**Remote-control wall-climbing gecko**

**Who it is for**
- Children from eight up, playing indoors. A toy that runs up the wall sells itself in a shop window, and the range has none.

**What it must do**
- Drive on floors, smooth painted walls, glass and ceilings, and turn on the spot.
- Climb straight up at 0.3 m/s or more, and stand on a wall without creeping.
- Look alive: legs that seem to walk, a soft tail that follows the hips, lit red eyes.
- Answer a hand remote from 10 m, in any direction. Keys: four directions, power, demo, and steering trim left and right.

**Size, mass and power**
- Gecko: at most 400 mm long, 175 mm wide, 45 mm high.
- Gecko and remote with its cells: at most 180 g.
- Gecko: 3.7 V, 7 W peak, 12 minutes of play per charge.
- Recharge within an hour from 5 V through USB-C (mouth 8.34 x 2.56 mm).
- Remote: two AAA cells, 10.5 x 44.5 mm.

**Abuse and safety**
- It will fall: 1.5 m onto a wooden floor.
- A 15 N push on the nose must not break the neck.
- Toy rules EN 71-1 and EN IEC 62115. The remote's battery door opens only with a tool, and its fastener stays on.

**Volume, cost and factory**
- 100,000 sets a year.
- Factory cost at most 9 dollars a set, boxed.
- We are a toy moulder. Our presses shoot one colour at a time.
- Assembly is by hand at benches, where nobody can measure or adjust anything.

The designer's answer:

**Staying on the wall**

The hold comes first. I carry 91 g for the gecko, so its weight is 0.89 N. On a vertical wall the tyres must carry that by friction, and I want them pressed on with twice the weight, 1.8 N.

Sticky feet collect dust. A propeller pushing the toy against the wall needs no seal, but 1.8 N from a 60 mm disc takes about 29 W even in theory (T^1.5/√(2ρA)), and I have 7 W. Suction under the belly is far cheaper in power. A 28 mm radial impeller at 36,000 rpm has a tip speed of 53 m/s. I count on a quarter of ρu², about 800 Pa. Measured to the middle of its flap, the skirt encloses 37 x 89 mm, or 33 cm², which gives 2.6 N.

The seal must let the body move. I use coated taffeta 0.12 mm thick, creased to 45 degrees; the wall presses it up to 31. I estimate that it takes 0.5 N of the suction, which leaves 2.1 N. On a floor I estimate that it pushes back with 0.1 to 0.2 N. Stiffness goes with the cube of thickness, so cloth of 0.3 mm would push back some 16 times harder and lift the toy off its wheels.

The fan motor stands shaft down on the axis, with the impeller 0.4 mm above the deck. Its holder ends at 32 mm. A circuit board on top of that would bring the plugs to 40 mm and the armour hard against the 45 mm limit, so the board lies lower and the motor stands through a hole in it. The fan needs about 0.4 mN m. The motor bears 0.6 for good, and the current limit allows 0.8. Small vanes on the impeller's back draw cooling air past the can.

**Two wheels that also walk the legs**

Four driven wheels would scrub in every turn. Two wheels on one line turn on the spot freely, and two skids 37 mm before and behind that line catch the rocking. The skids stand 0.3 mm clear, so the tyres carry the suction and only one skid touches.

Climbing takes 0.89 N x 10 mm / 2 = 4.5 mN m at each wheel, and about 5.8 with drag. The cost aim decides for small brushed coreless motors, 6 x 15 mm, at 50,000 rpm. They give 0.1 mN m at 0.2 A. One worm stage of the same ratio, at some 35% efficiency, would give only 3.9 mN m. Four spur stages of 8 to 26 teeth give 112 to 1, and at 65% that is 7 mN m at 380 rpm. Three stages would need 39-tooth wheels, and the gear case would come within 0.7 mm of the wall.

The gears are acetal, module 0.4. The three between the motor's pinion and the output gear run free on plain 1 mm steel pins held between case and cover. The moulded bores fix every centre distance, so nobody sets a mesh. At the current limit a wheel gives 17 mN m. That is 3.3 N at the last gear's pitch radius of 5.2 mm, and by my estimate 22 MPa in its teeth.

For the legs, motors of their own would add two more drives to the cost. Instead each wheel carries a crank pin of 2.8 mm throw, and a rod takes it to a pin 15.3 mm beside a leg pivot. Each pair swings a little over 10 degrees each way, once per wheel turn. The soles hang 3.8 mm off the floor, so the rockers need only overcome friction. The tail rides on the rear pair and bends passively.

**A stiff belly in a light body**

The suction acts on the base plate and must reach the wheels without sagging. Base plate and chassis deck, both ABS with 0.9 mm walls, are screwed together over ribs into a closed beam 5.3 mm deep. The gearbox screws pass through the deck into the base plate.

At 100,000 a year almost everything is injection moulded, with draft, even walls and small fillets at the inside corners. One colour per shot decides where the head splits: lime skull, green jaw, red polycarbonate eyes and mouth piece.

- Shell, head, jaw, chassis and the remote's case: ABS.
- Each pair of legs: one hollow polypropylene moulding with 0.8 mm walls, because it will be landed on and must spring back.
- Gearboxes, gears, wheel hubs and rods: acetal, which runs on itself and on steel with the grease that it gets at assembly.
- Impeller: nylon, gated on its hub so that it fills evenly and runs true.
- Tail and tyres: pressed silicone and natural rubber. Twelve ribs on each rim drive the tyre.
- Axles and gear pins: headed or cut steel wire.
- Skirt strips: die-cut and creased hot.

The head sits on a key on the front pivot post. Two beams run past the pivot and end under a rib of the shell, so a push down on the nose is held 9 mm behind the pivot. The shell passes that load on to the front pivot screw: about 100 N for 15 N on the nose.

**Current, wires and the remote**

The two bridges stop at 0.39 A each and the fan at 1.1 A. With the electronics that makes 1.9 A, or 7 W at 3.7 V. A 170 mAh pouch cell lies in a walled well under a screwed cover, with 1 mm left to swell. A three-position slide switch gives off, floor and wall.

Thin wire pairs run to keyed plugs. Cell and fan have 2 mm plugs, the wheel motors 1.25 mm and the eyes 1.5 mm, so an eye plug cannot go into a motor's socket. The cell's plug still fits the fan's socket; one of the two must get another series.

Infrared would need a line of sight, so the link is radio. The remote has eight keys on one board. Ribs in its battery bay keep a reversed cell off the plus contacts, and a washer holds the door's screw on the door.

**Building it without adjustment**

The gearboxes, fan unit, head and remote are built as units. The impeller is pressed flush with its shaft's end, which sets the fan gap. Base plate, fan, drives, board and cell go onto the chassis, then legs, rods and head. The shell comes down over them and takes two screws from below. The skirt is stuck on at the end and covers the open ends of the gearbox screw holes.

All 28 screws in the gecko have the same 1.7 mm thread. For service the two pivot screws free the shell; cell, board and, once their rods are unscrewed, the drives then come out from above, and the fan after them.

**Against the brief**

- Size: met. 356 mm long, 157 mm wide and still under 160 as the legs swing, 39 mm high.
- Mass: met. The set is specified at 140 g. With my heavier 91 g for the gecko and about 65 g for the remote it is 156 g, still under 180.
- Holding on walls, glass and ceilings: to be tested. The sums leave 2.1 N, but on a wall about 0.4 N of that goes to a skid. The tyres keep 1.7 N, just short of my 1.8. Climbing with drag asks 2 x 5.8 / 10 = 1.2 N of them, so they need a friction coefficient near 0.7. Dusty paint may not give it; then the impeller must grow or the tyres need a grippier rubber.
- Driving on floors: to be tested; the skirt lifts at most 0.2 of the 0.89 N.
- Turning on the spot: to be tested on a wall; the wheel line allows it.
- Climbing speed: to be tested. 380 rpm on 20 mm wheels is 0.4 m/s against 0.3, but the drag is an estimate.
- Standing without creep: to be tested. There is no brake, only gear friction and shorted windings, which merely slow a creep. If it rolls back, each drive needs a friction brake.
- Walking legs, soft tail, lit eyes: met. The tail may sag about 4 mm, so its tip can brush a floor.
- 3.7 V and 7 W peak: met at the cell's nominal voltage, but missed with a full cell: 1.9 A at 4.2 V is 8 W. The controller must hold the total to 1.6 A there.
- Play time: 170 mAh at an estimated mean of 0.8 A is just over 12 minutes; the current is to be measured. That margin is thin for a guess; if it goes, cell and well must grow. A steady climb at full load lasts only about 8.
- Charging within an hour: 0.23 A needs 44 minutes plus the taper; to be tested. Past the hour, the current must rise, if the cell's maker allows it.
- USB-C, AAA cells and the eight keys: met. The port's mouth is 8.34 x 2.56 mm; the bay is 10.7 mm deep and leaves a 44.5 mm cell 2.5 mm for its spring.
- Radio at 10 m: to be tested.
- 1.5 m fall: to be tested.
- 15 N on the nose: to be tested; I estimate that the neck bears about 20 downward. Sideways, 15 x 65 = 975 N mm on its 3.8 x 4.8 mm key alone would mean over 60 MPa, about twice what ABS bears in shear; the key must be enlarged, or the shell must stop the head from turning.
- Toy rules: to be tested. The tool-only door with its captive screw is in the design.
- Volume: not shown; press and bench hours for 100,000 sets are to be added up.
- Factory limits: met. Every moulding has one colour, and no fit is adjusted by hand. The skirt strips need a jig, because nothing on the base plate locates them.
- Cost: not costed; the parts list must be priced against the 9 dollars before release. Brushed motors, plain plastic bearings and wheel-driven legs serve it.

The skirt is the part I trust least. Its stiffness depends on the cloth that is bought, and its four mitres leak a little. The fan also runs slower in the hand, with its inlet open, and comes up to speed only on the wall.

design.py (build123d, millimetres) builds the pieces and their assembly, and ends with product, the parts list, where each made piece names the folder of its shop programs. Part 1 of 4:

FILE: design.py
"""Wall-climbing remote-control gecko with its remote. y runs from the nose to the tail, +x is the gecko's left."""
import functools
import math

from build123d import *


# ---------------------------------------------------------------- axes
FRONT_PIVOT, REAR_PIVOT = 65, 219
MIDDLE = (FRONT_PIVOT + REAR_PIVOT) / 2  # both wheels lie on this line, so that it turns without skidding; each drive is the other one turned half round
FAN_Y = 110  # the fan stands right over its grille
WALL = 0.9  # of the ABS mouldings
DRAFT = 1
ROOT_R, RIB_R, RUN_OUT = WALL / 2, WALL / 4, 0.02  # fillets in their inside corners and at the roots of thin ribs, and how deep these run out in the wall
SHUT_OFF = 4  # the lean of a window's edge where the halves of a mould shut on each other

# ---------------------------------------------------------------- shell
# Rows: y, height of the ridge, then x and z of the roof's edge, x and z of the shoulder, x of the foot.
BACK = [(72, 26.3, 11, 25.5, 13.6, 23.4, 15), (89, 30.4, 14.4, 29, 18.4, 25.4, 20.8), (106, 33.6, 17.8, 32.2, 22.8, 27.6, 26),
        (123, 35.8, 21.2, 34, 26.8, 28, 29.8), (140, 36.5, 23.4, 34.3, 29.2, 27.6, 31.8), (157, 35.5, 23.6, 33, 29.2, 27, 31.6),
        (174, 32.9, 21.4, 30.2, 26.6, 25.2, 28.8), (191, 28.9, 16.6, 26.8, 21.6, 23, 23.6), (208, 23.8, 10, 22.6, 14, 19.6, 15.6)]
BACK_ENDS = (74, 205)
HIP = [(160, 33.6, 30.2, 31, 31.6, 29.4, 33.2), (172, 31.9, 29.2, 29.6, 30.6, 28, 32.2), (184, 29.7, 26.6, 27.7, 28, 26.1, 29.5),
       (196, 27, 22.6, 25.2, 24, 23.6, 25.4), (208, 23.8, 17.2, 22.2, 18.6, 20.6, 19.8)]
# Gables: y, height of the ridge there, its rise along y, its fall across.
COLLAR_TOP, LOIN_TOP, RUMP_TOP = (59, 26.3, 0.17, 0.13), (190, 32.4, -0.3, 0.1), (192, 33.5, -0.3, 0.04)
# Armour plates, as seen from above; those that start on the centre line are half outlines.
COLLAR = [(0, 54.8), (3, 55.1), (5.8, 56), (8.2, 57.4), (10, 59.2), (15.9, 73.6), (11, 76.6), (7.8, 79.8), (3.5, 78.6), (0, 78.2)]
SHOULDER_PLATE = [(11.8, 107.8), (16.4, 101.2), (23.6, 102.6), (36, 103.5), (36, 125), (28.8, 126.2), (23.3, 135), (15, 146.5), (6.4, 158), (4, 152.4),
                  (12.6, 139.5), (19.7, 125.8), (11.9, 120)]
SADDLE = [(0, 76), (9.6, 76), (13.6, 91.6), (7.3, 98.6), (6.4, 107), (7.8, 107.4), (7.8, 119.6), (5.4, 120), (4.6, 130), (12.6, 142), (4.5, 154.5), (0, 154.6)]
CROWN = [(0, 150.6), (3.8, 153), (6, 158.8), (3.4, 160.8), (0, 161.4)]
GIRDLE = [(0, 169.6), (5.4, 169.6), (13.5, 164.6), (22.2, 174.8), (17.8, 187), (12.6, 201), (9, 191), (13.7, 177.9), (8.8, 172.8), (0, 172.8)]
ARROW = [(0, 176), (3.2, 178.8), (3.8, 189), (0, 189.2)]
HIP_PLATE = [(19.5, 171.5), (29, 164.4), (37, 167), (37, 203.8), (11, 203.2), (17, 185)]
LOIN = [(0, 185), (9.6, 190.2), (11.9, 200.6), (20.8, 203.2), (11.4, 212.6), (0, 212.8)]
RUMP = [(0, 192.6), (6.3, 197.3), (7.9, 208.2), (12.6, 212.4), (9.8, 216.6), (8.7, 221.5), (7.6, 224.8), (5.4, 227.2), (3, 228.5), (0, 228.9)]
PLATE_RISE, PLATE_BEVEL = 1.3, 0.55
SCALE_ENDS = (80, 86.6, 93.2, 100, 107, 114, 121, 128, 135, 142.4, 150.8)
SCALE_HALF = (1.3, 2.5)  # half width of the first and of the last scale of the spine
OVAL_AT, OVAL_SIZE, OVAL_TURN = (17.6, 113), (8.4, 4.6), 79
# Bands on the flank and the lower edge, as seen from the side (y, z).
ARCH_BAND = [(75, 0), (103, 0), (101.5, 4), (94.5, 21), (75, 19.2)]
SIDE_BAND = [(124, 0), (161, 0), (160, 16), (153, 14.6), (147, 10.2), (124.4, 9.6)]
SIDE_STEP = [(123.5, 0), (151.8, 0), (151.4, 18.4), (145.6, 12.6), (123.8, 12)]
SHOULDER_BAND = [(114, 0), (125.6, 0), (125.4, 10), (114.4, 9.6)]
HIP_BAND = [(171.4, 0), (206, 0), (206, 18.2), (190, 13.6), (172, 10.4)]
SHELL_EDGE = [(40, 24.3), (59, 24.3), (59.3, 18.6), (66, 18.4), (66.3, 13.7), (93.4, 13.7), (97, 3.3), (191.4, 3.3), (194, 13), (203.4, 15.6), (212, 18),
              (222, 18.6), (226, 20.9), (245, 20.9)]
SHOULDER_VENTS = [((9.3, 93.1), (16.6, 89.4)), ((8.6, 88.3), (15.2, 85)), ((8, 83.6), (13.8, 80.6))]
VENT_WIDTH = 1.8
FLANK_VENTS = [[(20.6, 147.6), (20.6, 152), (15.2, 158.2), (14, 156)], [(20.6, 155.2), (20.6, 158.8), (17.4, 161.6), (16.2, 160)],
               [(20.6, 161.6), (20.6, 166), (18.4, 163.4)]]
FLANK_RECESS, RECESS_DEEP = [(21.4, 145.4), (21.4, 167.8), (12.6, 157.2)], 0.4  # the sunk panel round those three vents
HIP_VENT = [(6.4, 174.8), (8.8, 174.4), (11.4, 178.4), (8.6, 187), (7, 186), (6, 180)]
COLLAR_HOLE, COLLAR_SLOT_R, DIMPLE_D = (9.7, 71.3), 8.6, 5.6

# ---------------------------------------------------------------- head
# Half outlines of the skull and of the jaw at rising heights.
SKULL = {3: [(0, 0.7), (6.2, 2.7), (10.2, 7.6), (15.5, 17.5), (19.9, 27.3), (22.6, 38), (21.4, 45.4), (17.8, 51.8), (12, 54.6), (0, 55)],
         10: [(0, 1.1), (5.9, 3.1), (9.8, 7.8), (15, 17.5), (19.4, 27.3), (22.1, 38), (21, 45.2), (17.5, 51.4), (11.8, 54.2), (0, 54.6)],
         17: [(0, 2.4), (4.8, 4), (7.6, 8.2), (12.2, 17.5), (16.7, 27.3), (20, 38), (19.4, 45), (16.2, 50.6), (10.8, 53.2), (0, 53.6)],
         24: [(0, 8), (2.6, 9), (4.4, 12), (7.8, 19.5), (12.2, 28), (15.6, 37.5), (15.4, 43.6), (12.8, 48.4), (8.4, 50.8), (0, 51.2)],
         31: [(0, 19), (1.8, 19.6), (3.2, 21.5), (5.2, 25.5), (7.2, 30.5), (9.2, 36.5), (9, 41), (7.4, 44.4), (4.8, 46), (0, 46.4)]}
SKULL_TOP = [(-2, 17.4), (4.5, 18.8), (19, 22.6), (28, 28.8), (40, 30), (52, 23.6), (60, 20)]
CREST = [(0, 10.5, 21.4), (2.2, 12.2, 21.9), (5, 19.2, 24.1), (3.4, 28, 30.3), (6, 40.5, 31.7)]  # its top edge, from the tip back
NAPE, NAPE_TOP = [(0, 40), (5.4, 40), (9.6, 44.6), (5.6, 47.6), (0, 48.4)], (31.2, -0.54)  # outline; height at its front and slope
BROW = [(7.2, 19.4, 22), (7.4, 27.8, 29.7), (9.6, 37.6, 31.3), (11.4, 42, 27.4)]  # its ridge
EYE_AT, EYE_LIFT, EYE_TURN = (14, 31.5, 20.1), 27, 21  # its axis looks up and forward by these angles
EYE_D, EYE_DOME, SOCKET_D = 12.4, 3.4, 19
EAR_AT, EAR_D = (16.7, 50.3, 14.6), 8.6
CHEEK_VENTS = [[(10.9, 17.3), (12.8, 18.4), (12, 15.9), (10.6, 15.3)], [(10, 14.1), (11.2, 14.5), (9.5, 11.4)]]
# Inside those vents a narrow land runs along the sill and under the lintel (y, z), so that neither ends in a feather edge
VENT_LAND, CHEEK_SILL, CHEEK_LINTEL = 0.4, [(11, 16.4), (15.9, 15.8), (18.7, 16.7)], [(11, 14.4), (14.1, 16.5), (17, 16.5)]
NOSTRIL = [(4.1, 4.1), (5.7, 6.2), (5.4, 4.1)]
LIP = [(-3, 11.8), (2.2, 11.8), (4, 10), (12, 10.6), (22, 8.6), (32, 8), (38.2, 10.2), (43, 6), (60, 6)]
JAW_LIP = [(-3, 8.7), (2.2, 8.7), (4, 8), (12, 9.2), *LIP[4:]]
JAW = {2: [(0, 4.2), (4.2, 5.4), (7.6, 9.4), (13, 18.4), (17.4, 27.8), (20.2, 38), (19.4, 45), (16.4, 50.8), (11, 53), (0, 53.2)],
       5: [(0, 1.3), (5.8, 3), (9.8, 7.8), (15.2, 17.5), (19.6, 27.3), (22.2, 38), (21.1, 45.3), (17.6, 51.5), (11.8, 54.2), (0, 54.6)],
       11: [(0, -0.1), (6.5, 2.2), (10.6, 7.4), (16, 17.3), (20.4, 27.2), (23, 38), (21.9, 45.6), (18.3, 52), (12.2, 55), (0, 55.4)]}
CHIN_PLATES = [[(0, 10.6), (1.8, 12), (3.6, 34), (6, 35.4), (5.8, 38.4), (0, 36.8)], [(8.2, 27.4), (11.4, 25.6), (15.4, 27), (18.4, 38), (17.4, 45), (7, 45)],
               [(4.2, 7.6), (5.4, 7.8), (11, 17.4), (14.6, 25.6), (11.3, 24.4), (7.9, 26.2)], [(0, 38), (5.8, 39.6), (5.8, 45), (0, 45)]]
NECK_HALF, NECK_TOP, NECK_END = 9.9, 24.1, 58.9

# ---------------------------------------------------------------- legs, from their pivot
SOLE, LEG_WALL = 3.8, 0.8
ROOT_RIB = 1.8  # a deep rib ties each limb to the bearing
# Rows: a point on one edge, the point across on the other edge, height of the crown.
UPPER_ARM = [((7.5, -2.5), (7.5, 3), 10.2), ((12, -4.3), (11.5, 5.5), 11.8), ((18, -5.2), (16, 9), 12.6), ((24, -2.4), (22, 13), 12.6),
             ((28.5, 2), (27, 15.8), 12.2), ((32, 6), (33, 16), 11.6)]
FOREARM = [((33, 5.6), (34.2, 18), 11.8), ((37, 2.4), (40.5, 15.8), 12), ((43, -1), (47.6, 11.4), 11.2), ((49, -3.8), (53.4, 5), 9.8), ((52, -5), (55.6, 1), 9)]
THIGH = [((5, -3.6), (5, 2.6), 10.4), ((11, -7.5), (11.5, 3.2), 12), ((17, -11.6), (18, 3), 12.6), ((24, -15), (24.5, 0), 12.6),
         ((30, -16.8), (29.5, -3.2), 12.4), ((34, -16.8), (32.5, -5), 12)]
KNEE = [((29, -16.4), (31.5, -6), 11.8), ((35, -16.6), (33, -5.5), 12), ((41.3, -14.7), (35, -4.8), 12)]
SHIN = [((39.9, -16.3), (31.6, -6.8), 12), ((47.2, -8), (34.4, 0), 12.4), ((50.6, 2), (39, 9), 11.8), ((52.4, 12), (45, 17.6), 10.2),
        ((53.6, 17), (48.6, 21), 9)]
ELBOW_AT, KNEE_AT, CAP_D, CAP_TOP = (32.3, 9), (33.4, -8.4), 10.4, 13.3
FRONT_FOOT, REAR_FOOT = (56.7, -3, -41.5), (53.4, 21.4, 33.5)  # x, y and the middle toe's heading
FOOT_D, FOOT_RIM, FOOT_TOP = 14, 10.2, 11.9
TOES = [(-92, 21), (-43, 21.8), (0, 24), (43, 21.8), (92, 21)]  # angle and reach
TOE = [(0, 1.9, 8), (0.3, 2.3, 8.3), (0.6, 2.95, 8.6), (0.85, 3.4, 8.8), (1, 3.35, 8.5)]  # share of the way to its nail, half width, crown
TOE_TIP, NAIL_R, NAIL_TOP = 3.15, 2.35, 8.2
TOE_PAD, PALM_DISH = (0.9, 0.2, 9.4, 12.4), (3.7, 0.3)  # half width, rise and reach on a side toe and on the middle one; radius and depth
# Raised sleeves and grooves, as seen from above.
ARM_SLEEVE = [(16.4, -9), (27.5, -3), (23.4, 9), (26.6, 18), (12, 14), (18.5, 8), (21, 2.4), (18, 0)]
SHOULDER_PAD = [(10, -2.8), (14.5, -3.4), (16.2, -2.4), (16.9, -0.2), (16.4, 2), (14.5, 2.8), (10, 2.2)]
ARM_PLATE = [(22, 3), (25, 1.6), (28.4, 4.4), (26, 9.4), (28.4, 14.4), (24, 13)]
FOREARM_SLEEVE = [(34.6, -2), (52, -8), (50.5, 0), (42.4, 3.6), (40, 19), (34.8, 20)]
THIGH_SLEEVE = [(8, -16), (23.8, -19), (25, -4.2), (20, 5), (8, 6)]
THIGH_PAD = [(17.4, -9.6), (22.8, -12.4), (23.4, -5.6), (18.8, -5)]
SHIN_SLEEVE = [(41.4, -18), (49.5, -10), (40, -1.6), (46.6, 17.6), (40, 18), (31, -1), (36, -8)]
SHIN_GROOVES, SHIN_GROOVE = [((51, -2.6), (43.6, 1.6)), ((53, 6), (46.4, 8))], 1.8

# ---------------------------------------------------------------- tail
# Rows: y, x of the middle, half width, heights of the lower edge, the crease and the crown. A notch lies at each inner row.
TAIL = [(226, 0, 9.6, 9.5, 14.6, 19.5), (234.4, 0.2, 9.8, 7.6, 14.4, 19.5), (249.2, 1.3, 9.2, 7.4, 13.6, 18.9), (263.9, 4, 8.3, 7.3, 13, 18),
        (278.2, 7.6, 7.3, 7.2, 12.5, 17),
        (292.9, 10.7, 6.4, 6.9, 12, 16), (307.6, 12.3, 5.7, 6.4, 11.3, 15.1), (322.4, 12.1, 5, 5.7, 10.3, 14.2), (337.1, 9.4, 4.2, 5, 9.1, 13.1),
        (353, 4.4, 3, 4.1, 7.8, 11.8)]
TAIL_SWAY = 6  # degrees that it bends at a notch
TAIL_WALL, NOTCH, SPINE_HALF, SPINE_END = 0.6, 1.2, 0.9, 345
TAIL_WEB = (3.4, 0.8)  # the upright web that is seen through the notches: its thickness at the root and at the tip
TAIL_STEP = (4.4, 1.8)  # at the front of each segment the crease steps down: length and drop
TAIL_FRONT = [(224, 17), (232.6, 6.6), (224, 6.6)]  # the first segment is cut back clear of the thighs, from the side

# ---------------------------------------------------------------- screws
SCREW, PILOT, FREE, HEAD_ROOM, BOSS = 1.7, 1.35, 1.9, 3.7, 3.5  # tapping screw, its holes, its counterbore, its boss
WASHER_HEAD = 4.6

# ---------------------------------------------------------------- inside the head
JAW_SCREWS = [(0, 7.2, 9.4), (14, 49.2, 6.4), (-14, 49.2, 6.4)]  # x, y and the height of the jaw's boss
JAW_WALL, JAW_FLOOR = 1.15, min(JAW) + 1
EYE_SEAT, EYE_WALL, EYE_FLANGE = 1.1, 1, 14.2
LED_D, LED_FLANGE, KEEPER_GAP = 3, (3.8, 1), 0.05  # a rib of the jaw stands this far behind each eye and its LED
MOUTH_HALF, MOUTH_TIP, MOUTH_THICK, MOUTH_TAB = 4.6, 0.4, 2.8, 1.2
NECK_SHELF, SHELF_THICK, NECK_RING_D, NECK_RING_TOP = 13, 1.2, 18, 17.8
NECK_WIRE_X = 6.2  # the eye leads leave the neck here
NECK_KEY = (3.8, 4.8, 15.6)  # width, length and top of the key on the front pivot post, on which the head sits
NECK_BEAM_X, NECK_HEEL = (2.4, 3.6), 75.2  # two beams run from the skull past the pivot, and end under a rib of the shell
NECK_BEAM = [(41, 32), (41, 28), (53, NECK_SHELF), (NECK_HEEL, NECK_SHELF), (NECK_HEEL - 0.1, NECK_RING_TOP), (66, NECK_RING_TOP), (63.6, 20.4), (61, 23.6),
             (57, 23.6), (57, 32)]  # from the side
NECK_RIB_LOW = 20.6  # the shell's cross rib through its front post

# ---------------------------------------------------------------- pivots and rods
POST_D, RUN, LEAD_IN = 6, 0.2, 0.35  # the pivot post, the play of a moulded bearing, the chamfer of a pin or bore
HUB_LOW, HUB_TOP, FRONT_HUB_D, REAR_HUB_D = 6.6, 12.8, 18.8, 13
REAR_POST_TOP = 18  # a long bearing, which keeps the tail from tipping its rocker
POST_CUP = 1.2  # each post of the shell stands this deep in a cup
PIVOT_SEAT = 11.6  # the pivot screw's head bears here
ROD_X, ROD_BEHIND, ROD_Z, ROD_WIDE, ROD_EYE_THICK = 15.3, 2.7, 6.4, 1.6, 1.5  # the rocker's pin and the rod on it
LINK_PIN, LINK_EYE, LINK_ROOM = 3.2, 5.4, 2.3  # pin, eye, and the room along the pin in which the eye tilts
CRANK_R, CRANK_SHOULDER, CRANK_PLAY = 2.8, 0.45, (0.85, 0.3)  # the pin on a wheel's face: throw, shoulder, and room inside and outside the eye
TAIL_PEG, TAIL_BARB, TAIL_PEG_AT, TAIL_LUG, TAIL_LUG_R, TAIL_PEG_TOP = 2.4, 0.2, (2.9, 10.6), (9, 10.6), 2.2, 15.6

# ---------------------------------------------------------------- chassis and base plate
BASE_HALF, BASE_END = 18.75, 48  # from the middle
BASE_LOW, DECK_LOW = 2.2, 6.6
DECK_TOP = DECK_LOW + WALL
BASE_SCREW, BASE_SEAT, BASE_BOSS_TOP = (11.5, 44.9), 5.6, 11.1
GRILLE_AT, GRILLE, DUCT_HALF, KEEL_HALF = FAN_Y - MIDDLE, 16, 8.3, 7.2
SKID_AT, SKID_D = (12.1, 104.6 - MIDDLE), 5
SKID_GAP = 0.3  # more than tolerance and flex, so that the tyres carry the suction and only one skid touches
TONGUE_LOW, TONGUE_TIP, TONGUE_ROOT, TONGUE_WALL_TOP, TONGUE_HUMP = 3.9, 5.8, 9.8, 9.6, 11.4
TONGUE_SLOT_R = 9.8  # a curved slot behind the front pivot
SWITCH_Y, PORT_Y, SWITCH_HOLES = 82.7, 88, (0.9, 1.5)
# The skirt is creased to 45 degrees, where its lip would reach 0.8 past the tyres; the wall presses it up to 31 degrees, as it is drawn.
# It is of thin coated taffeta, which gives way easily and leaves the weight and the suction on the tyres
SKIRT_THICK, SKIRT_FREE, SKIRT_FLARE, SKIRT_CREASE, SKIRT_FLAP = 0.12, 45, 31, 0.3, 3.95
SKIRT_AT, SKIRT_MITRE = (16.7, 42.6), 0.15  # the creases from the middle; the play at each mitre
SIDE_SKIRT, END_SKIRT = (SKIRT_AT[1] - SKIRT_MITRE, 2.1), (SKIRT_AT[0] - SKIRT_MITRE, 2.6)  # half length at the crease, glued width

# ---------------------------------------------------------------- wheel drive
# In the gearbox x runs toward the end of the chassis that its motor is nearer, y up, z outward along the axle.
WHEEL_D, TYRE_WIDE, TYRE_THICK, TRACK = 20, 3, 1.5, 44.4
RIM_RIBS, RIM_RIB_R = 12, 0.5  # half-round ribs across the rim drive the tyre by grooves in its bore
AXLE_Z, AXLE_D, AXLE_LONG, AXLE_COLLAR = WHEEL_D / 2, 2, 15, (3, 0.5)
GEARBOX_X, CASE_FLOOR, CASE_WALL, CASE_DEEP, GEAR_ROOM = 8.6, 1, 1, 9.4, 5.75
MODULE, PINION_TEETH, WHEEL_TEETH, SHIFT, BACKLASH = 0.4, 8, 26, 0.45, 0.08
STAGE = WHEEL_TEETH / PINION_TEETH  # four stages give 112 to 1
CENTRES = MODULE * (PINION_TEETH + WHEEL_TEETH) / 2
TRAIN_TURNS = (18, 45, 135, 35)  # headings from the axle to the third, second and first gear and to the motor
SHAFTS = [(sum(CENTRES * math.cos(math.radians(a)) for a in TRAIN_TURNS[:k]), sum(CENTRES * math.sin(math.radians(a)) for a in TRAIN_TURNS[:k]))
          for k in range(5)]
FACE, PINION_FACE, GEAR_STEP, FIRST_GEAR_Z, END_FLOAT = 1.4, 2.1, 1.9, 1.5, 0.15  # neighbouring wheels stand 0.5 apart, and 0.2 at the worst
GEAR_ZS = [FIRST_GEAR_Z + (3 - k) * GEAR_STEP for k in range(4)]  # the underside of the wheel on each shaft
MOTOR_PINION_Z, THRUST_D = 1.25, 2.8  # the bosses between which a gear runs
GATE_R, GATE_DIMPLE = 3.2, (1.9, 0.5)  # a wheel's gate is sunk in its face
PIN_D, PIN_LONG, PIN_POINT, PIN_CAP, PIN_PLAY = 1, 10, 0.1, 0.85, 0.04  # a gear's pin, its chamfer, how far its bosses reach past it, its play in them
BORE_PLAY, PRESS, STRETCH = 0.1, 0.05, 0.4  # of a bearing, of a hub on a knurl, of rubber on its seat
PINION_PRESS = 0.04  # as the motor's maker asks
FLAT_CRUSH, CRUSH = 0.08, 0.1  # of a square bore on a motor's shaft, and of ribs on its can
CASE_SCREWS, COVER_SINK = [(-4, 6.8), (14, -0.6)], 0.3  # the heads are sunk clear of the tyre
FOOT_SCREWS, FOOT_OUT, FOOT_THICK, FOOT_EDGE = (-9.2, 20.2), 7.2, 1.6, 2.2  # a foot at each end, screwed through the deck into the base plate
SHELL_REST = (4, 21.3, 28.5)  # a rib of the shell over each gearbox: x in the gearbox, heights of its edge beside and above it
DRIVE_MOTOR, FAN_MOTOR = (6, 15, 0.8, 4.5, 2.2), (7, 16, 1, 5, 2.5)  # can, length, shaft, its length, nose

# ---------------------------------------------------------------- fan
INLET_D, IMPELLER_D, VANES, VANE, FAN_GAP, VANE_HIGH, IMPELLER_DISC = 14, 28, 9, 0.7, 0.4, 3, 1.1
BACK_VANE = (3.6, 8, 0.9)  # inner and outer radius and height of the vanes on the disc's back, which cool the motor
FAN_ROOF, FAN_ROOM, FAN_SCREW_R, FAN_TURN = 13.6, 29, 17.3, 30  # the ears are turned out of the rod's way
CHIMNEY_D, CHIMNEY_HIGH, HOOK_WIDE, HOOK_BARB = 9.2, 10, 2.6, 0.4  # the air way round the motor, and the two hooks over its end
HOOK_ROOM = 0.25  # between the can's end and the barbs, so that they also close over a long can
HOOK_Z, HOOK_LEAN = FAN_ROOF + WALL + FAN_MOTOR[1] + HOOK_ROOM, 3  # the barbs' underside, and the lean of the steel that reaches up to it

# ---------------------------------------------------------------- electrics
PORT_SHELL, PORT_MOUTH, PORT_HIGH, PORT_LEGS = (8.94, 3.26), (8.34, 2.56), 13.7, (2.4, 2.15)  # USB-C receptacle
BOARD_Z, BOARD_THICK, BOARD_HOLE = TONGUE_LOW + PORT_HIGH, 1, 12.2  # it lies over the fan, whose motor stands through it
BOARD = [(-7.5, 78.5), (7.5, 78.5), (13.2, 90), (17, 98), (17, 128.6), (7.4, 128.6), (7.4, 123), (-14, 123), (-17, 117), (-17, 98), (-13.2, 90)]
BOARD_SCREWS, BOARD_REST = [(7.3, PORT_Y), (-7.3, PORT_Y), (11, 125.6)], (-6, 117.4)
CELL_SIZE, CELL_Y, TAPE = (14, 29.5, 7), 174.4, (10, 21, 0.5)  # the cell with its protection board
WELL_PLAY, WELL_TOP, WELL_LID, WELL_SCREW_X, WELL_LEAD_X = 0.3, 16, 1.2, 9.6, -3  # the cell's closed well leaves it 1 to swell
SIGNAL_SOCKET, POWER_SOCKET = (4.2, 3.2, 4.2, 1.25), (5.9, 4.5, 6, 2)  # two-pin wafers: length, width, height, pitch
EYE_SOCKET = (4.5, 3.5, 4.5, 1.5)  # JST ZH: a series of its own, so that no motor's plug fits the eyes, nor theirs a motor's bridge
SOCKETS = {"eyes": (EYE_SOCKET, 13.2, 99.4), "right motor": (SIGNAL_SOCKET, 11.8, 119.7), "left motor": (SIGNAL_SOCKET, 5.4, 119.7),
           "fan": (POWER_SOCKET, -9.6, 119.7), "cell": (POWER_SOCKET, -2.2, 119.7)}
WIRE_D = 0.8

# ---------------------------------------------------------------- remote, lying on its back
REMOTE_AT = (-135, -20)
REMOTE = [(0, 31), (22, 30.4), (44, 28), (49.4, 6), (52.4, -31.4), (32.5, -31.8), (18, -16)]
REMOTE_CORNERS = (300, 120, 7, 90, 9, 6, 5)  # radii
REMOTE_WALL, REMOTE_SEAM, REMOTE_THICK, REMOTE_EDGE = 1.4, 13, 22.2, 3
GRIP_START, GRIP_DROP = -4.6, 4.6  # the face falls away toward the grips
FACET, FACET_DROP = [(11, -4.8), (29, -33)], 7  # the sloping panel with the lamp's slot
REMOTE_SCREW, REMOTE_PILOT, REMOTE_BOSS = 2.3, 1.8, 4.6
REMOTE_SCREWS = [(x, y) for x in (39, -39) for y in (16, -21)]
PAD_X, PAD_Y, PAD_D, PAD_GAP, KEY_RISE = 24.5, 13, 18, 1.6, 2.4
PILL_X, PILL_Y, PILL_SIZE = 6.6, -0.5, (11.4, 5.2)
TRIM_X, TRIM_Y, TRIM_Z, TRIM_TURN, TRIM_SIZE = 30.6, 27.8, 10.2, 6.2, (14, 4.4)
LAMP_Y, LAMP_SLOT = -11.4, (16, 1.4)
BAY_Y, BAY_SIZE, BAY_DEEP, DOOR_SIZE, DOOR_THICK, DOOR_SCREW_X = 7.8, (48.4, 22), 11.9, (51, 25), 1.2, -33
AAA = (10.3, 44.3)
REMOTE_BOARD_Z, REMOTE_BOARD_SCREWS = 14.2, [(13.5, -8.4), (-13.5, -8.4), (0, 23.6)]
REMOTE_BOARD = [(-35.4, -13.6), (35.4, -13.6), (35.4, 26), (20, 27.6), (-20, 27.6), (-35.4, 26)]
REMOTE_BOARD_RESTS = [(22.5, 25), (-22.5, 25)]  # beside the trim switches
REMOTE_SOCKET = (-31.5, -7)  # the cells' leads plug in here, under the board
KEY_TRAVEL, KEY_FLANGE, KEY_PLAY = 0.25, 1, 0.3  # the play keeps a button from holding its switch down
TRIM_STOP = (7, 0.45)  # two ribs stop a trim button: from its middle, and after this travel
TAG = 4  # a contact's tag, which is folded outward over the bay's end wall
GUIDE_GAPS, GUIDE_FACES, GUIDE_LOW = {"+": 4.2, "-": 7.2}, (0.6, 1.5), 3.4  # the ribs before a contact: apart, from the end wall, and their free end
DOOR_TAB = (1.7, 2.4, 2.5)  # how far it stands out, its half width and its top
DOOR_CORNER, DOOR_SCREW, DOOR_WASHER = 1.5, (11, 1.6, 6.2), (4.5, 1.7, 0.3)  # the captive screw's length, neck and neck's length; its washer

# ---------------------------------------------------------------- switches as sold
SLIDE_SWITCH_L = 10.6  # body length along the travel
SLIDE_SWITCH_W = 4.4  # body width
SLIDE_SWITCH_H = 4.5  # body height, along the lever
SLIDE_SWITCH_TURN = 0  # 0: lever up from the board, 90: lever level with the board
SLIDE_SWITCH_MID = 2.25  # height of the body's middle above the board
SLIDE_SWITCH_LEVER = 10  # how far the lever stands out
SLIDE_SWITCH_LEVER_X = 2  # lever size along the travel
SLIDE_SWITCH_LEVER_Y = 1.5  # lever size across
SLIDE_SWITCH_TRAVEL = 2  # travel from one position to the next
SLIDE_SWITCH_WAYS = 3  # positions
SLIDE_SWITCH_PINS = [[-3, 0], [-1, 0], [1, 0], [3, 0]]  # pins' places on the board, x and y
SLIDE_SWITCH_PEGS = [-5.1, 5.1]  # x of the frame's solder legs, if it has them
SLIDE_SWITCH_PIN = 0.6  # pin width
TACT_SWITCH_W = 6  # body, both ways
TACT_SWITCH_H = 4.3  # height of the button's top over the board
TACT_SWITCH_HB = 3.5  # height of the body over the board
TACT_SWITCH_BUTTON = 3.5  # button diameter
TACT_SWITCH_RIM = 4.3  # height of the button's round part; below H if a square head for a cap stands on it
TACT_SWITCH_SQ = 0.0  # side of the square head, 0 if none
TACT_SWITCH_PX = 8  # terminals apart along x, middle of hole or pad
TACT_SWITCH_PY = 4.5  # terminals apart along y
TACT_SWITCH_LEG = 0.7  # terminal width
TACT_SWITCH_PIN = 0  # terminal length below the board's top, 0 for surface mount
TACT_SWITCH_SPAN = 9  # width over the terminals
TRIM_SWITCH_BODY = (7.5, 3.3, 1.26, 4.7, 8.05)  # PTS645VL39: width, reach past its axis; its face, its back and its bracket's end behind the button's tip
TRIM_SWITCH_HOLES = [(2.25, 3.85, 1), (3.5, 6.35, 1.3)]  # its pins and its bracket's legs: to each side, behind the tip, hole


# ================================================================ shapes that many pieces use
def both(half):
    """A whole outline from its left half."""
    return [*half, *[(-p[0], *p[1:]) for p in reversed(half) if p[0]]]


def mirrored(*solids):
    return [*solids, *[s.mirror(Plane.YZ) for s in solids]]


def inset(outline, by):
    """The outline moved inward."""
    turn = math.copysign(1, sum(a[0] * b[1] - b[0] * a[1] for a, b in zip(outline, outline[1:] + outline[:1])))
    moved = []
    for a, b, c in zip(outline[-1:] + outline[:-1], outline, outline[1:] + outline[:1]):
        u, v = (Vector(q[0] - p[0], q[1] - p[1]).normalized() for p, q in ((a, b), (b, c)))
        reach = turn * by / max(1 + u.dot(v), 0.3)
        moved.append((b[0] - (u.Y + v.Y) * reach, b[1] + (u.X + v.X) * reach))
    return moved


def ruled(*rings):
    """A solid through rings of corners."""
    return Solid.make_loft([Wire.make_polygon(ring) for ring in rings], ruled=True)


def prism(outline, z0, z1, draft=0):
    """The outline at z0, drawn in by the draft on its way to z1."""
    far = inset(outline, abs(z1 - z0) * math.tan(math.radians(draft)))
    return ruled([(x, y, z0) for x, y in outline], [(x, y, z1) for x, y in far])


def across(profile, x0=-120, x1=120):
    """A side profile (y, z) drawn through from x0 to x1."""
    return Solid.extrude(Face(Wire.make_polygon([(x0, y, z) for y, z in profile])), (x1 - x0, 0, 0))


def along(profile, y0, y1):
    """A front profile (x, z) drawn through from y0 to y1."""
    return Solid.extrude(Face(Wire.make_polygon([(x, y0, z) for x, z in profile])), (0, y1 - y0, 0))


def below(line, lift=0):
    """All that lies under a line of the side view."""
    return across([(line[0][0], -40), *[(y, z + lift) for y, z in line], (line[-1][0], -40)])


def peg(d, z0, z1, at=(0, 0), draft=DRAFT):
    """A round boss or hole, d across at z0, that narrows toward z1."""
    plane, long = Plane((*at, z0), z_dir=(0, 0, z1 - z0)), abs(z1 - z0)
    return Solid.make_cone(d / 2, d / 2 - long * math.tan(math.radians(draft)), long, plane) if draft else Solid.make_cylinder(d / 2, long, plane)


def oblong(x0, x1, y0, y1):
    return [(x0, y0), (x1, y0), (x1, y1), (x0, y1)]


def strip(a, b, width):
    """The outline of a rib or slot from a to b."""
    side = Vector(a[1] - b[1], b[0] - a[0]).normalized() * (width / 2)
    return [(p[0] + k * side.X, p[1] + k * side.Y) for p, k in ((a, -1), (b, -1), (b, 1), (a, 1))]


def slot(a, b, width, z0, z1):
    """A round-ended slot between the centres a and b."""
    p, q, r, s = strip(a, b, width)
    out = Vector(b[0] - a[0], b[1] - a[1]).normalized() * (width / 2)
    edges = [Edge.make_line(p, q), Edge.make_three_point_arc(q, Vector(b) + out, r), Edge.make_line(r, s), Edge.make_three_point_arc(s, Vector(a) - out, p)]
    return Solid.extrude(Face(Wire(edges)), (0, 0, z1 - z0)).translate((0, 0, z0))


def turned(profile, plane=Plane.XY):
    """A profile (radius, height) turned about the plane's normal."""
    return Solid.revolve(Face(Wire.make_polygon([(r, 0, z) for r, z in profile])), 360, Axis.Z).transform_shape(plane.reverse_transform)


def row_at(rows, y):
    """The row at y, on a smooth curve through the rows."""
    k = min(max(sum(r[0] <= y for r in rows) - 1, 0), len(rows) - 2)
    a, b, c, d = (rows[min(max(k + i, 0), len(rows) - 1)] for i in (-1, 0, 1, 2))
    step = c[0] - b[0]
    t = (y - b[0]) / step
    return [(1 + 2 * t) * (1 - t) ** 2 * q + t * (1 - t) ** 2 * step * (r - p) / (c[0] - a[0]) + t * t * (3 - 2 * t) * r + t * t * (t - 1) * step * (s - q) / (d[0] - b[0])
            for p, q, r, s in zip(a, b, c, d)]


def hull(circles, grow, z):
    """The outline that a band takes round circles (x, y, radius), which are listed anticlockwise."""
    ways = []
    for (x, y, r), (u, v, s) in zip(circles, circles[1:] + circles[:1]):
        ways.append(math.atan2(v - y, u - x) - math.acos((r - s) / math.hypot(u - x, v - y)))
    spot = lambda c, a: Vector(c[0] + (c[2] + grow) * math.cos(a), c[1] + (c[2] + grow) * math.sin(a), z)
    edges = []
    for c, after, a, b in zip(circles, circles[1:] + circles[:1], ways[-1:] + ways[:-1], ways):
        edges += [Edge.make_three_point_arc(spot(c, a), spot(c, a + (b - a) % math.tau / 2), spot(c, b)), Edge.make_line(spot(c, b), spot(after, b))]
    return Wire(edges)


def band(circles, grow, z0, z1, draft=0):
    """That outline at z0, drawn in by the draft on its way to z1."""
    if not draft:
        return Solid.extrude(Face(hull(circles, grow, z0)), (0, 0, z1 - z0))
    return Solid.make_loft([hull(circles, grow, z0), hull(circles, grow - abs(z1 - z0) * math.tan(math.radians(draft)), z1)], ruled=True)


def corners(half_x, half_y, radius, at=(0, 0)):
    """The corner circles of a rounded rectangle."""
    return [(at[0] + i * (half_x - radius), at[1] + k * (half_y - radius), radius) for i, k in ((1, -1), (1, 1), (-1, 1), (-1, -1))]


def block(x0, x1, y0, y1, z0, z1):
    return Solid.make_box(x1 - x0, y1 - y0, z1 - z0, Plane((x0, y0, z0)))


def rib(a, b, z0, z1, thick=WALL):
    """A drafted rib from a to b that is thick at its free edge z1."""
    return prism(inset(strip(a, b, thick), -abs(z1 - z0) * math.tan(math.radians(0.6))), z0, z1, 0.6)


def post(d, z0, z1, at=(0, 0)):
    """A drafted boss that is d across at its free end z1."""
    return peg(d + 2 * abs(z1 - z0) * math.tan(math.radians(DRAFT)), z0, z1, at)


def stud(d, z0, z1, at=(0, 0), draft=0):
    """A pin that is d across at its root z0, with a lead-in at its free end."""
    long = abs(z1 - z0)
    r = d / 2 - long * math.tan(math.radians(draft))
    return turned([(0, 0), (d / 2, 0), (r, long - LEAD_IN), (r - LEAD_IN, long), (0, long)], Plane((*at, z0), z_dir=(0, 0, z1 - z0)))


def post_cup(top, at):
    """The cup in which a post of the shell stands."""
    return pilot(top, top - POST_CUP, at, BOSS + RUN, DRAFT)


def pilot(z0, z1, at=(0, 0), d=PILOT, draft=0.6):
    """A screw's pilot hole from its mouth z0, with a lead-in; it is d across half way down."""
    long = abs(z1 - z0)
    lean = long / 2 * math.tan(math.radians(draft))
    return turned([(0, -0.1), (d / 2 + LEAD_IN, -0.1), (d / 2 + lean, 0.25), (d / 2 - lean, long), (0, long)], Plane((*at, z0), z_dir=(0, 0, z1 - z0)))


def bore(d, z0, z1, at=(0, 0)):
    """A straight bore for a shaft, with a lead-in."""
    return pilot(z0, z1, at, d, 0)


def square_bore(d, z0, z1):
    """A bore for a smooth motor shaft, with a lead-in: its four flats are crushed into its corners, so that the hub is hardly stretched."""
    half = (d - FLAT_CRUSH) / 2
    return bore(d, z0, z0 + math.copysign(0.3, z1 - z0)).fuse(block(-half, half, -half, half, min(z0, z1), max(z0, z1)))


def grip(d, z0, z1, at=(0, 0)):
    """A seat from its floor z0: a drafted bore with six straight crush ribs, which end in a lead-in."""
    plane, long, r = Plane((*at, z0), z_dir=(0, 0, z1 - z0)), abs(z1 - z0), d / 2
    spots = [plane.from_local_coords(Vector(r - CRUSH / 2 + 0.7, 0).rotate(Axis.Z, 30 + 60 * k)) for k in range(6)]
    ribs = [turned([(0, -1), (0.7, -1), (0.7, long - 0.5), (0.35, long), (0, long)], Plane(spot, z_dir=plane.z_dir)) for spot in spots]
    return turned([(0, 0), (r + 0.1, 0), (r + 0.2, long), (0, long)], plane).cut(*ribs)


def sharp_edges(solid, inside=True, least=18):
    """The edges at which two faces of a solid meet in an inside corner, or else in an outside one, and turn by that angle at least."""
    first, found = {}, ShapeList()
    for face in solid.faces():
        for edge in face.edges():
            if edge in first and edge.length > 0.01:
                turn = face.normal_at(edge @ 0.5).cross(first[edge].normal_at(edge @ 0.5)).dot(edge % 0.5)
                if (-turn if inside else turn) > math.sin(math.radians(least)):
                    found.append(edge)
            first[edge] = face
    return found


def level(edge, z):
    """Whether an edge lies at the height z."""
    return all(abs((edge @ share).Z - z) < 0.001 for share in (0, 0.3, 1))


def roots(solid, z):
    """The inside corners in which walls, ribs and bosses stand on the floor at z."""
    return sharp_edges(solid).filter_by(lambda edge: level(edge, z))


def meeting(edges, *solids):
    """Those of the edges that lie on all these solids."""
    return [edge for edge in edges if all(solid.distance_to(edge @ 0.4) < 0.001 for solid in solids)]


def blended(solid, wall, radius=ROOT_R):
    """A rib or boss with a fillet round its root on a wall."""
    whole = solid.fuse(wall)
    return whole.fillet(radius, meeting(sharp_edges(whole), solid, wall)).cut(wall)


def rooted(solid, z, radius=ROOT_R, way=1):
    """The same on a level floor at z; way is -1 if it hangs there."""
    box, sunk = solid.bounding_box(), z - way * RUN_OUT
    return blended(solid, block(box.min.X - 2, box.max.X + 2, box.min.Y - 2, box.max.Y + 2, *sorted((sunk, sunk - way * 20))), radius)


def ribbed(room, ribs, radius=RIB_R):
    """A room less its ribs or posts, with fillets along their roots."""
    room = room.cut(*ribs)
    edges = sharp_edges(room, False).filter_by(lambda edge: edge.length > 2)
    return room.fillet(radius, [edge for solid in ribs for edge in meeting(edges, solid)])


def pockets(room, mouth, radius=ROOT_R):
    """The pockets of a room, each with fillets in all its corners but round its mouth, which lies at that height."""
    return [pocket.fillet(radius, [edge for edge in sharp_edges(pocket, False) if not level(edge, mouth)]) for pocket in room.solids()]


def twice(*solids):
    """With their twins, turned half round about z."""
    return [*solids, *[s.rotate(Axis.Z, 180) for s in solids]]


# ================================================================ shell
def gable(y, z, rise, fall):
    """Rows of a flat roof with a ridge."""
    return [(y + run, z + rise * run, 26, z + rise * run - 26 * fall, 27, z + rise * run - 26 * fall - 1, 28) for run in (-12, 42)]


def faceted(rows, grow=0):
    """The body through the rows, with flat facets that curve along it, grown by a thickness."""
    rings = []
    for k, (y, ridge, xb, zb, xc, zc, xd) in enumerate(rows):
        a, b = rows[max(k - 1, 0)], rows[min(k + 1, len(rows) - 1)]
        up, out = (math.hypot(1, (b[i] - a[i]) / (b[0] - a[0])) for i in (1, 6))
        half = [(0, ridge), (xb, zb), (xc, zc), (xd, 0)]
        moved = inset(both(half), -grow)
        rings.append([(x + (p - x) * out, y, z + (q - z) * up if z else grow - 3) for (x, z), (p, q) in zip(both(half), moved)])
    return Solid.make_loft([Wire.make_polygon(ring) for ring in rings])


def roof(rows, x, y):
    """The height of that body over a point."""
    _, ridge, xb, zb, xc, zc, _ = row_at(rows, y)
    return ridge + (zb - ridge) * abs(x) / xb if abs(x) < xb else zb + (zc - zb) * min((abs(x) - xb) / (xc - xb), 1)


def plate(rows, outline, rise, depth=0, under=1, bevel=PLATE_BEVEL, foot=-6):
    """An armour plate with bevelled edges that stands by rise on the body; with depth, the room that far inside it."""
    tops = [roof(rows, x, y) + rise for x, y in outline]
    ring = lambda grow, heights: [(x, y, z) for (x, y), z in zip(inset(outline, depth * 1.1 - grow), heights)]
    spread, count = (rise + under) * bevel, len(outline)
    stamp = ruled(ring(spread + (max(tops) - foot) * 0.02, [foot] * count), ring(spread, [z - rise - under for z in tops]),
                  ring(-0.5 * bevel, [z + 0.5 for z in tops]), ring(-0.5 * bevel - 0.1, [max(tops) + 4] * count))
    return stamp & faceted(rows, rise - depth)


def eased(room):
    """The room under an armour plate, with a fillet where its steep sides meet its roof."""
    roofs = room.faces().filter_by(lambda face: face.normal_at().Z > 0.85)
    return room.fillet(ROOT_R, [edge for edge in sharp_edges(room, False, 42) if sum(edge in face.edges() for face in roofs) == 1])


@functools.cache
def shell_body(depth):
    """The armoured back as one solid; with depth, the room that far inside it."""
    back = faceted(BACK, -depth) & prism(oblong(-50, 50, BACK_ENDS[0], BACK_ENDS[1] - depth), -9, 50)
    collar = plate(gable(*COLLAR_TOP), both(COLLAR), 0, depth, 0.6, foot=8 - depth)
    loin = plate(gable(*LOIN_TOP), both(LOIN), 0, depth, 1.6, foot=10 - depth)
    rump = plate(gable(*RUMP_TOP), both(RUMP), 0, depth, 1.4, foot=14 - depth)
    plates = [collar, loin, plate(BACK, both(CROWN), 2.6, depth, foot=26 - depth, bevel=0.4),
              plate(BACK, SHOULDER_PLATE, PLATE_RISE, depth), plate(HIP, HIP_PLATE, 0, depth, 1.4)]
    if depth == WALL:
        plates = [eased(room.solid()) for room in plates]
    return back.fuse(rump, *plates[:-2], *mirrored(*plates[-2:]))


def spine_scale(k):
    front, rear = SCALE_ENDS[k] + 0.3, SCALE_ENDS[k + 1] - 0.3
    half = SCALE_HALF[0] + (SCALE_HALF[1] - SCALE_HALF[0]) * k / (len(SCALE_ENDS) - 2)
    outline = both([(half * 0.5, front), (half * 0.9, front + 1.2), (half, rear)])
    base = lambda y: roof(BACK, 0, front) + (y - front) / (rear - front) * (roof(BACK, 0, rear) - roof(BACK, 0, front))
    lift = 2.1
    return ruled([(x, y, base(y) - 0.4) for x, y in inset(outline, -0.25)], [(x, y, base(y) + lift - 0.06 * (y - front)) for x, y in inset(outline, 0.25)])

def shell_oval():
    """The oval boss on a shoulder plate, and the dish in its top."""
    x, y = OVAL_AT
    top = roof(BACK, x - 2, y) + PLATE_RISE + 0.9
    rim = lambda grow, z: Wire([Edge.make_ellipse(OVAL_SIZE[0] + grow, OVAL_SIZE[1] + grow,
                                                  Plane((x, y, top + z), x_dir=(math.cos(math.radians(OVAL_TURN)), math.sin(math.radians(OVAL_TURN)), 0)))])
    lean = lambda solid: solid.rotate(Axis((x, y, top), (1, 0, 0)), 8.5).rotate(Axis((x, y, top), (0, 1, 0)), 9)
    dish = Solid.make_loft([rim(-1.8, -0.5), rim(-1.2, 0.3)]).cut(Solid.make_loft([rim(-2.4, -0.9), rim(-3.1, -0.2)]))
    return lean(Solid.make_loft([rim(0.6, -2.9), rim(-0.5, 0)])), lean(dish)


def shell_trim():
    """Low plates and bands, which the inside doesn't follow."""
    tops = [plate(BACK, both(SADDLE), 0.6, foot=22), plate(BACK, both(GIRDLE), PLATE_RISE + 0.1, foot=20, bevel=0.4),
            plate(BACK, both(ARROW), 1.2, foot=22)]
    bands = [across(profile, 5, 50) & faceted(rows, rise) for profile, rows, rise in
             ((ARCH_BAND, BACK, 0.7), (SIDE_STEP, BACK, 0.35), (SIDE_BAND, BACK, 0.85), (SHOULDER_BAND, BACK, PLATE_RISE + 0.35), (HIP_BAND, HIP, 0.6))]
    return [*tops, *mirrored(*bands)]


def shell_vents():
    z0, z1 = 20, 45
    vents = [prism(strip(a, b, VENT_WIDTH), z0, z1) for a, b in SHOULDER_VENTS] + [prism(outline, z0, z1) for outline in (*FLANK_VENTS, HIP_VENT)]
    x, y = COLLAR_HOLE
    vents.append(slot((x - 0.45, y - 1.1), (x + 0.45, y + 1.1), 2.2, z0, z1))
    ends = [Vector(0, -COLLAR_SLOT_R, z0).rotate(Axis.Z, turn) for turn in (-24, 0, 24)]
    arc = Wire([Edge.make_three_point_arc(*ends)]).offset_2d(0.9)
    return [*mirrored(*vents), Solid.extrude(Face(arc), (0, 0, z1 - z0)).translate((0, COLLAR[0][1] + 3.4 + COLLAR_SLOT_R, 0))]


def flank_recess(depth):
    """The sunk panels round the flank vents; with depth, the wall behind them."""
    return mirrored(prism(inset(FLANK_RECESS, -0.5 * depth), 40, 26, 1).cut(faceted(BACK, -RECESS_DEEP - depth)))


def under_gable(solid, top):
    """A post or rib that hangs under a gable, with a fillet round its root."""
    rows = gable(*top)
    wall = block(-20, 20, rows[0][0] + 1, rows[1][0] - 1, 15, 40).cut(faceted(rows, RUN_OUT - WALL))
    return blended(solid, wall, RIB_R)


def shell_post(y, low, gusset_low, top):
    """The post over a pivot, which stands in a cup, with four gussets; the rear ones keep the rocker down."""
    gussets = [rib((-4.2 * u, y - 4.2 * v), (4.2 * u, y + 4.2 * v), 32, gusset_low, 0.8) for u, v in ((1, 0), (0, 1))]
    return under_gable(post(BOSS, 32, low, (0, y)).fuse(*gussets), top).cut(pilot(low, roof(gable(*top), 0, y) - 1.5, (0, y)))


def shell_ribs():
    """A rib over each gearbox passes a hand's force to the wheel and holds the flank off it; two across the collar brace the head."""
    u, low, top = SHELL_REST
    face = -(GEARBOX_X + CASE_DEEP + CASE_WALL + RUN)
    gearbox = along([(0, top), (face, top), (face, low + 1), (face - 0.8, low - 0.1), (0, low - 0.1)], -20, 20)
    rest = rib((-GEARBOX_X - 2.5, -u), (-34, -u), 38, low, 0.8).cut(gearbox)
    collar = rib((-20, FRONT_PIVOT), (0.4 - BOSS / 2, FRONT_PIVOT), 32, NECK_RIB_LOW - 0.1, 1)
    return [*[r.translate((0, MIDDLE, 0)) for r in twice(rest)], *mirrored(collar)]


def shell_room():
    """The hollow of the shell, with fillets behind the hip plates' front edges and along the ribs."""
    room, heel = shell_body(WALL), lambda half: rib((-half, NECK_HEEL - 0.9), (half, NECK_HEEL - 0.9), 32, NECK_RING_TOP, 0.8)
    room = room.fillet(ROOT_R, [edge for edge in sharp_edges(room, False, 42) if edge.length > 20 and all(abs(v.Y - HIP_PLATE[1][1]) < 1.5 for v in edge.vertices())])
    return ribbed(room, shell_ribs()).cut(heel(20)).cut(under_gable(heel(12), COLLAR_TOP) & block(-11.5, 11.5, 0, 99, 20, 40)).cut(*flank_recess(WALL))


@functools.cache
def make_shell():
    boss, dish = shell_oval()
    dimple_z = roof(gable(*RUMP_TOP), 0, REAR_PIVOT)
    dimple = turned([(0, -0.35), (DIMPLE_D / 2 - 0.4, -0.35), (DIMPLE_D / 2 + 0.4, 0.5), (0, 0.5)],
                    Plane((0, REAR_PIVOT, dimple_z), z_dir=(0, -RUMP_TOP[2], 1)))
    with BuildPart() as shell:
        add(shell_body(0))
        add([*shell_trim(), *mirrored(boss), *[spine_scale(k) for k in range(len(SCALE_ENDS) - 1)]])
        add(below(SHELL_EDGE), mode=Mode.SUBTRACT)
        add(shell_room(), mode=Mode.SUBTRACT)
        add(flank_recess(0), mode=Mode.SUBTRACT)
        add([shell_post(FRONT_PIVOT, NECK_RING_TOP - POST_CUP, NECK_RIB_LOW, COLLAR_TOP), shell_post(REAR_PIVOT, REAR_POST_TOP - POST_CUP, REAR_POST_TOP, RUMP_TOP)])
        add([*shell_vents(), *mirrored(dish), dimple], mode=Mode.SUBTRACT)
    return shell.part


# ================================================================ head
def dome(levels, depth=0):
    """A smooth body through half outlines at rising heights; with depth, the room that far inside it."""
    heights, wires = list(levels), []
    for k, z in enumerate(heights):
        low, high = heights[max(k - 1, 0)], heights[min(k + 1, len(heights) - 1)]
        outline, points = both(levels[z]), []
        for p, q, a, b in zip(outline, inset(outline, 1), both(levels[low]), both(levels[high])):
            inward = (Vector(q) - Vector(p)).normalized()
            lean = (Vector(b) - Vector(a)).dot(inward) / (high - low)
            points.append(Vector(*p, z) + inward * depth * min(math.hypot(1, lean), 1.8))
        wires.append(Wire([Edge.make_spline(points[9:] + points[:9], periodic=True, parameters=list(range(len(points) + 1)))]))
    return Solid.make_loft(wires)


def eye_plane(side=1):
    lift, turn = math.radians(EYE_LIFT), math.radians(EYE_TURN)
    return Plane((side * EYE_AT[0], *EYE_AT[1:]), x_dir=(side * math.sin(turn), math.cos(turn), 0),
                 z_dir=(side * math.cos(lift) * math.cos(turn), -math.cos(lift) * math.sin(turn), math.sin(lift)))


def eye_socket():
    """The dish round an eye, with the hole that the eye looks through; its rim is open upward."""
    plane, r = eye_plane(), SOCKET_D / 2
    rings = ((EYE_D / 2, 0, 0), (r - 0.2, 0, 0.85), (r + 10, 8.2, 9.85))  # radius, shift upward, height
    dish = Solid.make_loft([Wire.make_circle(radius, Plane(plane.from_local_coords((0, up, z)), x_dir=plane.y_dir, z_dir=plane.z_dir))
                            for radius, up, z in rings], ruled=True)
    return dish.fuse(turned(oblong(0, EYE_D / 2, -EYE_SEAT - 0.3, 0), plane))


def cranium(depth):
    """The skull without its neck; with depth, the room that far inside it, with a flat seat for each eye."""
    body = dome(SKULL, depth) & below(SKULL_TOP, -1.12 * depth)
    return body.cut(*mirrored(turned(oblong(0, 16, -EYE_SEAT * depth / WALL, 9), eye_plane()))) if depth else body


def neck(depth):
    return prism(oblong(depth - NECK_HALF - 0.15, NECK_HALF + 0.15 - depth, 46, NECK_END + 0.15 - depth), NECK_SHELF - 3 * depth, NECK_TOP - depth, 0.7)


@functools.cache
def skull(depth):
    return cranium(depth).fuse(neck(depth))


def head_room(posts):
    """The hollow of skull and neck, with fillets under the roof, round the posts and along the beams."""
    room, (hanging, _, walls) = cranium(WALL).solid(), neck_beams()
    eaves = sharp_edges(room, False).filter_by(lambda edge: edge.center().Z > SKULL_TOP[0][1] and edge.center().Y < SKULL_TOP[4][0] - 2 and edge.length < 15)
    room = room.fillet(WALL, [edge for edge in eaves if edge.geom_type != GeomType.ELLIPSE and edge not in eaves.filter_by(Axis.X)])
    return ribbed(ribbed(room, posts, ROOT_R), hanging).fuse(*pockets(neck(WALL).cut(*walls), NECK_SHELF - 3 * WALL))


def head_trim():
    """Crest, nape plate and brows."""
    crest = ruled(*[[(-x - 1.6, y, z - 3), (x + 1.6, y, z - 3), (x + 0.2, y, z), (-x - 0.2, y, z)] for x, y, z in CREST])
    slope = lambda y: NAPE_TOP[0] + (y - NAPE[0][1]) * NAPE_TOP[1]
    nape = ruled([(x, y, slope(y) - 4.5) for x, y in inset(both(NAPE), -1.5)], [(x, y, slope(y)) for x, y in both(NAPE)])
    brow = ruled(*[[(x - 3.4, y, z - 5), (x + 4, y, z - 5), (x + 0.4, y, z), (x - 0.4, y, z)] for x, y, z in BROW])
    return [crest, nape, *mirrored(brow)]


def ear():
    """A raised disc with a ring groove, which follows the skull."""
    disc = lambda r: Solid.extrude(Face(Wire.make_circle(r, Plane(EAR_AT, z_dir=(0.7, 0.7, 0.2)))).translate((-3.4, 0, 0)), (7, 0, 0))
    r = EAR_D / 2
    return (disc(r) & dome(SKULL, -0.6)).cut(disc(r - 1.2).cut(disc(r - 2), dome(SKULL, -0.2)))


def cheek_vents():
    ways = [(way, way.translate((-VENT_LAND, 0, 0))) for way in (prism(vent, 12, 30) for vent in CHEEK_VENTS)]
    return [(outer & inner).fuse(outer.cut(below(CHEEK_SILL)), inner & below(CHEEK_LINTEL)) for outer, inner in ways]


def lead_way():
    """The notch by which the eye leads leave the neck."""
    return prism(oblong(NECK_WIRE_X - 1.9, NECK_WIRE_X + 1.9, NECK_END - 1.6, NECK_END + 1.2), 26, NECK_RING_TOP + 0.2, SHUT_OFF)


def throat(end=60):
    """The opening under the neck, which faces the legs' hub."""
    half = NECK_HALF + 0.35
    return prism(oblong(-half, half, 50, end), NECK_SHELF, 0, -SHUT_OFF)


def neck_key(grow, top):
    """The key on the front pivot post, about that post's axis, with a lead-in at its top."""
    outline = corners(NECK_KEY[0] / 2, NECK_KEY[1] / 2, 1)
    return Solid.make_loft([hull(outline, grow + lean, z) for lean, z in ((0.02, NECK_SHELF - 0.1), (-0.02, top - LEAD_IN), (-LEAD_IN, top))], ruled=True)


def neck_beams():
    """The two beams, each 1.2 thick, with draft from the shelf's level: hanging inside the neck, standing behind it, and the walls from which the first are cut."""
    (inner, outer), lean = NECK_BEAM_X, math.tan(math.radians(0.6))
    side = across(NECK_BEAM)
    wall = prism(inset(oblong(inner, outer, 30, NECK_END - WALL / 2), 4 * lean), NECK_SHELF - 4, 33, -0.6)
    standing = prism(oblong(inner - 9 * lean, outer + 9 * lean, NECK_END - WALL / 2, 90), NECK_SHELF, 33, 0.6) & side
    return mirrored(wall & side), mirrored(standing), mirrored(wall)


def neck_ring():
    """The shelf that is clamped on the front pivot post, with its rim, its beams, and a hub between the post's key and the shell's post."""
    at, top, half = (0, FRONT_PIVOT), NECK_SHELF + SHELF_THICK, NECK_BEAM_X[1] - 0.3
    hub = prism(oblong(-half, half, FRONT_PIVOT - 3.7, FRONT_PIVOT + 3.7), NECK_SHELF, NECK_RING_TOP, DRAFT)
    heel = prism(oblong(-half, half, FRONT_PIVOT + NECK_RING_D / 2 - 1.8, NECK_HEEL), NECK_SHELF, NECK_RING_TOP, 1.2)
    lead_out = prism(strip((NECK_WIRE_X - 0.4, FRONT_PIVOT + 3), (NECK_WIRE_X - 0.4, FRONT_PIVOT + 9), 2.4), 20, NECK_RING_TOP - 2, DRAFT)
    beams = neck_beams()[1]
    room = (peg(NECK_RING_D - 2 * WALL - 0.2, 30, top, at, 0.6) & block(-20, 20, NECK_END + 0.15, 90, 0, NECK_RING_TOP)).cut(hub, heel, *beams)
    ring = (peg(NECK_RING_D, NECK_SHELF, NECK_RING_TOP, at) & block(-20, 20, NECK_END - WALL / 2, 90, 0, 30)).fuse(hub, heel, *beams)
    ring = ring.cut(*pockets(room, NECK_RING_TOP), lead_out)
    return ring.cut(neck_key(0.06, NECK_KEY[2]).translate((*at, 0)), post_cup(NECK_RING_TOP, at), peg(FREE, 0, 30, at, 0))


@functools.cache
def make_head():
    lows = [(x, y, z + (0 if x else MOUTH_TAB)) for x, y, z in JAW_SCREWS]
    posts = [post(BOSS, 30, z, (x, y)) for x, y, z in lows]
    with BuildPart() as head:
        add(skull(0))
        add([*head_trim(), *mirrored(ear())])
        add([below(LIP), throat()], mode=Mode.SUBTRACT)
        add(head_room(posts), mode=Mode.SUBTRACT)
        add([pilot(z, z + (9 if x else 6.4), (x, y)) for x, y, z in lows], mode=Mode.SUBTRACT)
        add(neck_ring())
        add(mirrored(eye_socket(), prism(NOSTRIL, 30, 17.8), *cheek_vents()), mode=Mode.SUBTRACT)
        add(lead_way(), mode=Mode.SUBTRACT)
    return head.part


def eye_keeper(low):
    """A rib that backs the eye's flange and, between its legs, the LED; its nose lies in a notch of the flange."""
    fin = ruled(*[[(x, y, z) for x, y in oblong(inner, outer, -thick / 2, thick / 2)]
                  for z, inner, outer, thick in ((low, -7, 2.7, 1.3), (EYE_AT[2] - 0.7, -4.4, 2.3, 0.95))])
    back, r = -EYE_SEAT - EYE_WALL - KEEPER_GAP, LED_FLANGE[0] / 2 + RUN
    room = turned([(0, back - LED_FLANGE[1]), (r, back - LED_FLANGE[1]), (r, back), (EYE_D / 2 + RUN, back), (EYE_D / 2 + RUN, back + 0.8), (20, back + 0.8),
                   (20, 9), (0, 9)], eye_plane())
    return rooted(fin, JAW_FLOOR).rotate(Axis.Z, -EYE_TURN).translate((*EYE_AT[:2], 0)).cut(room)
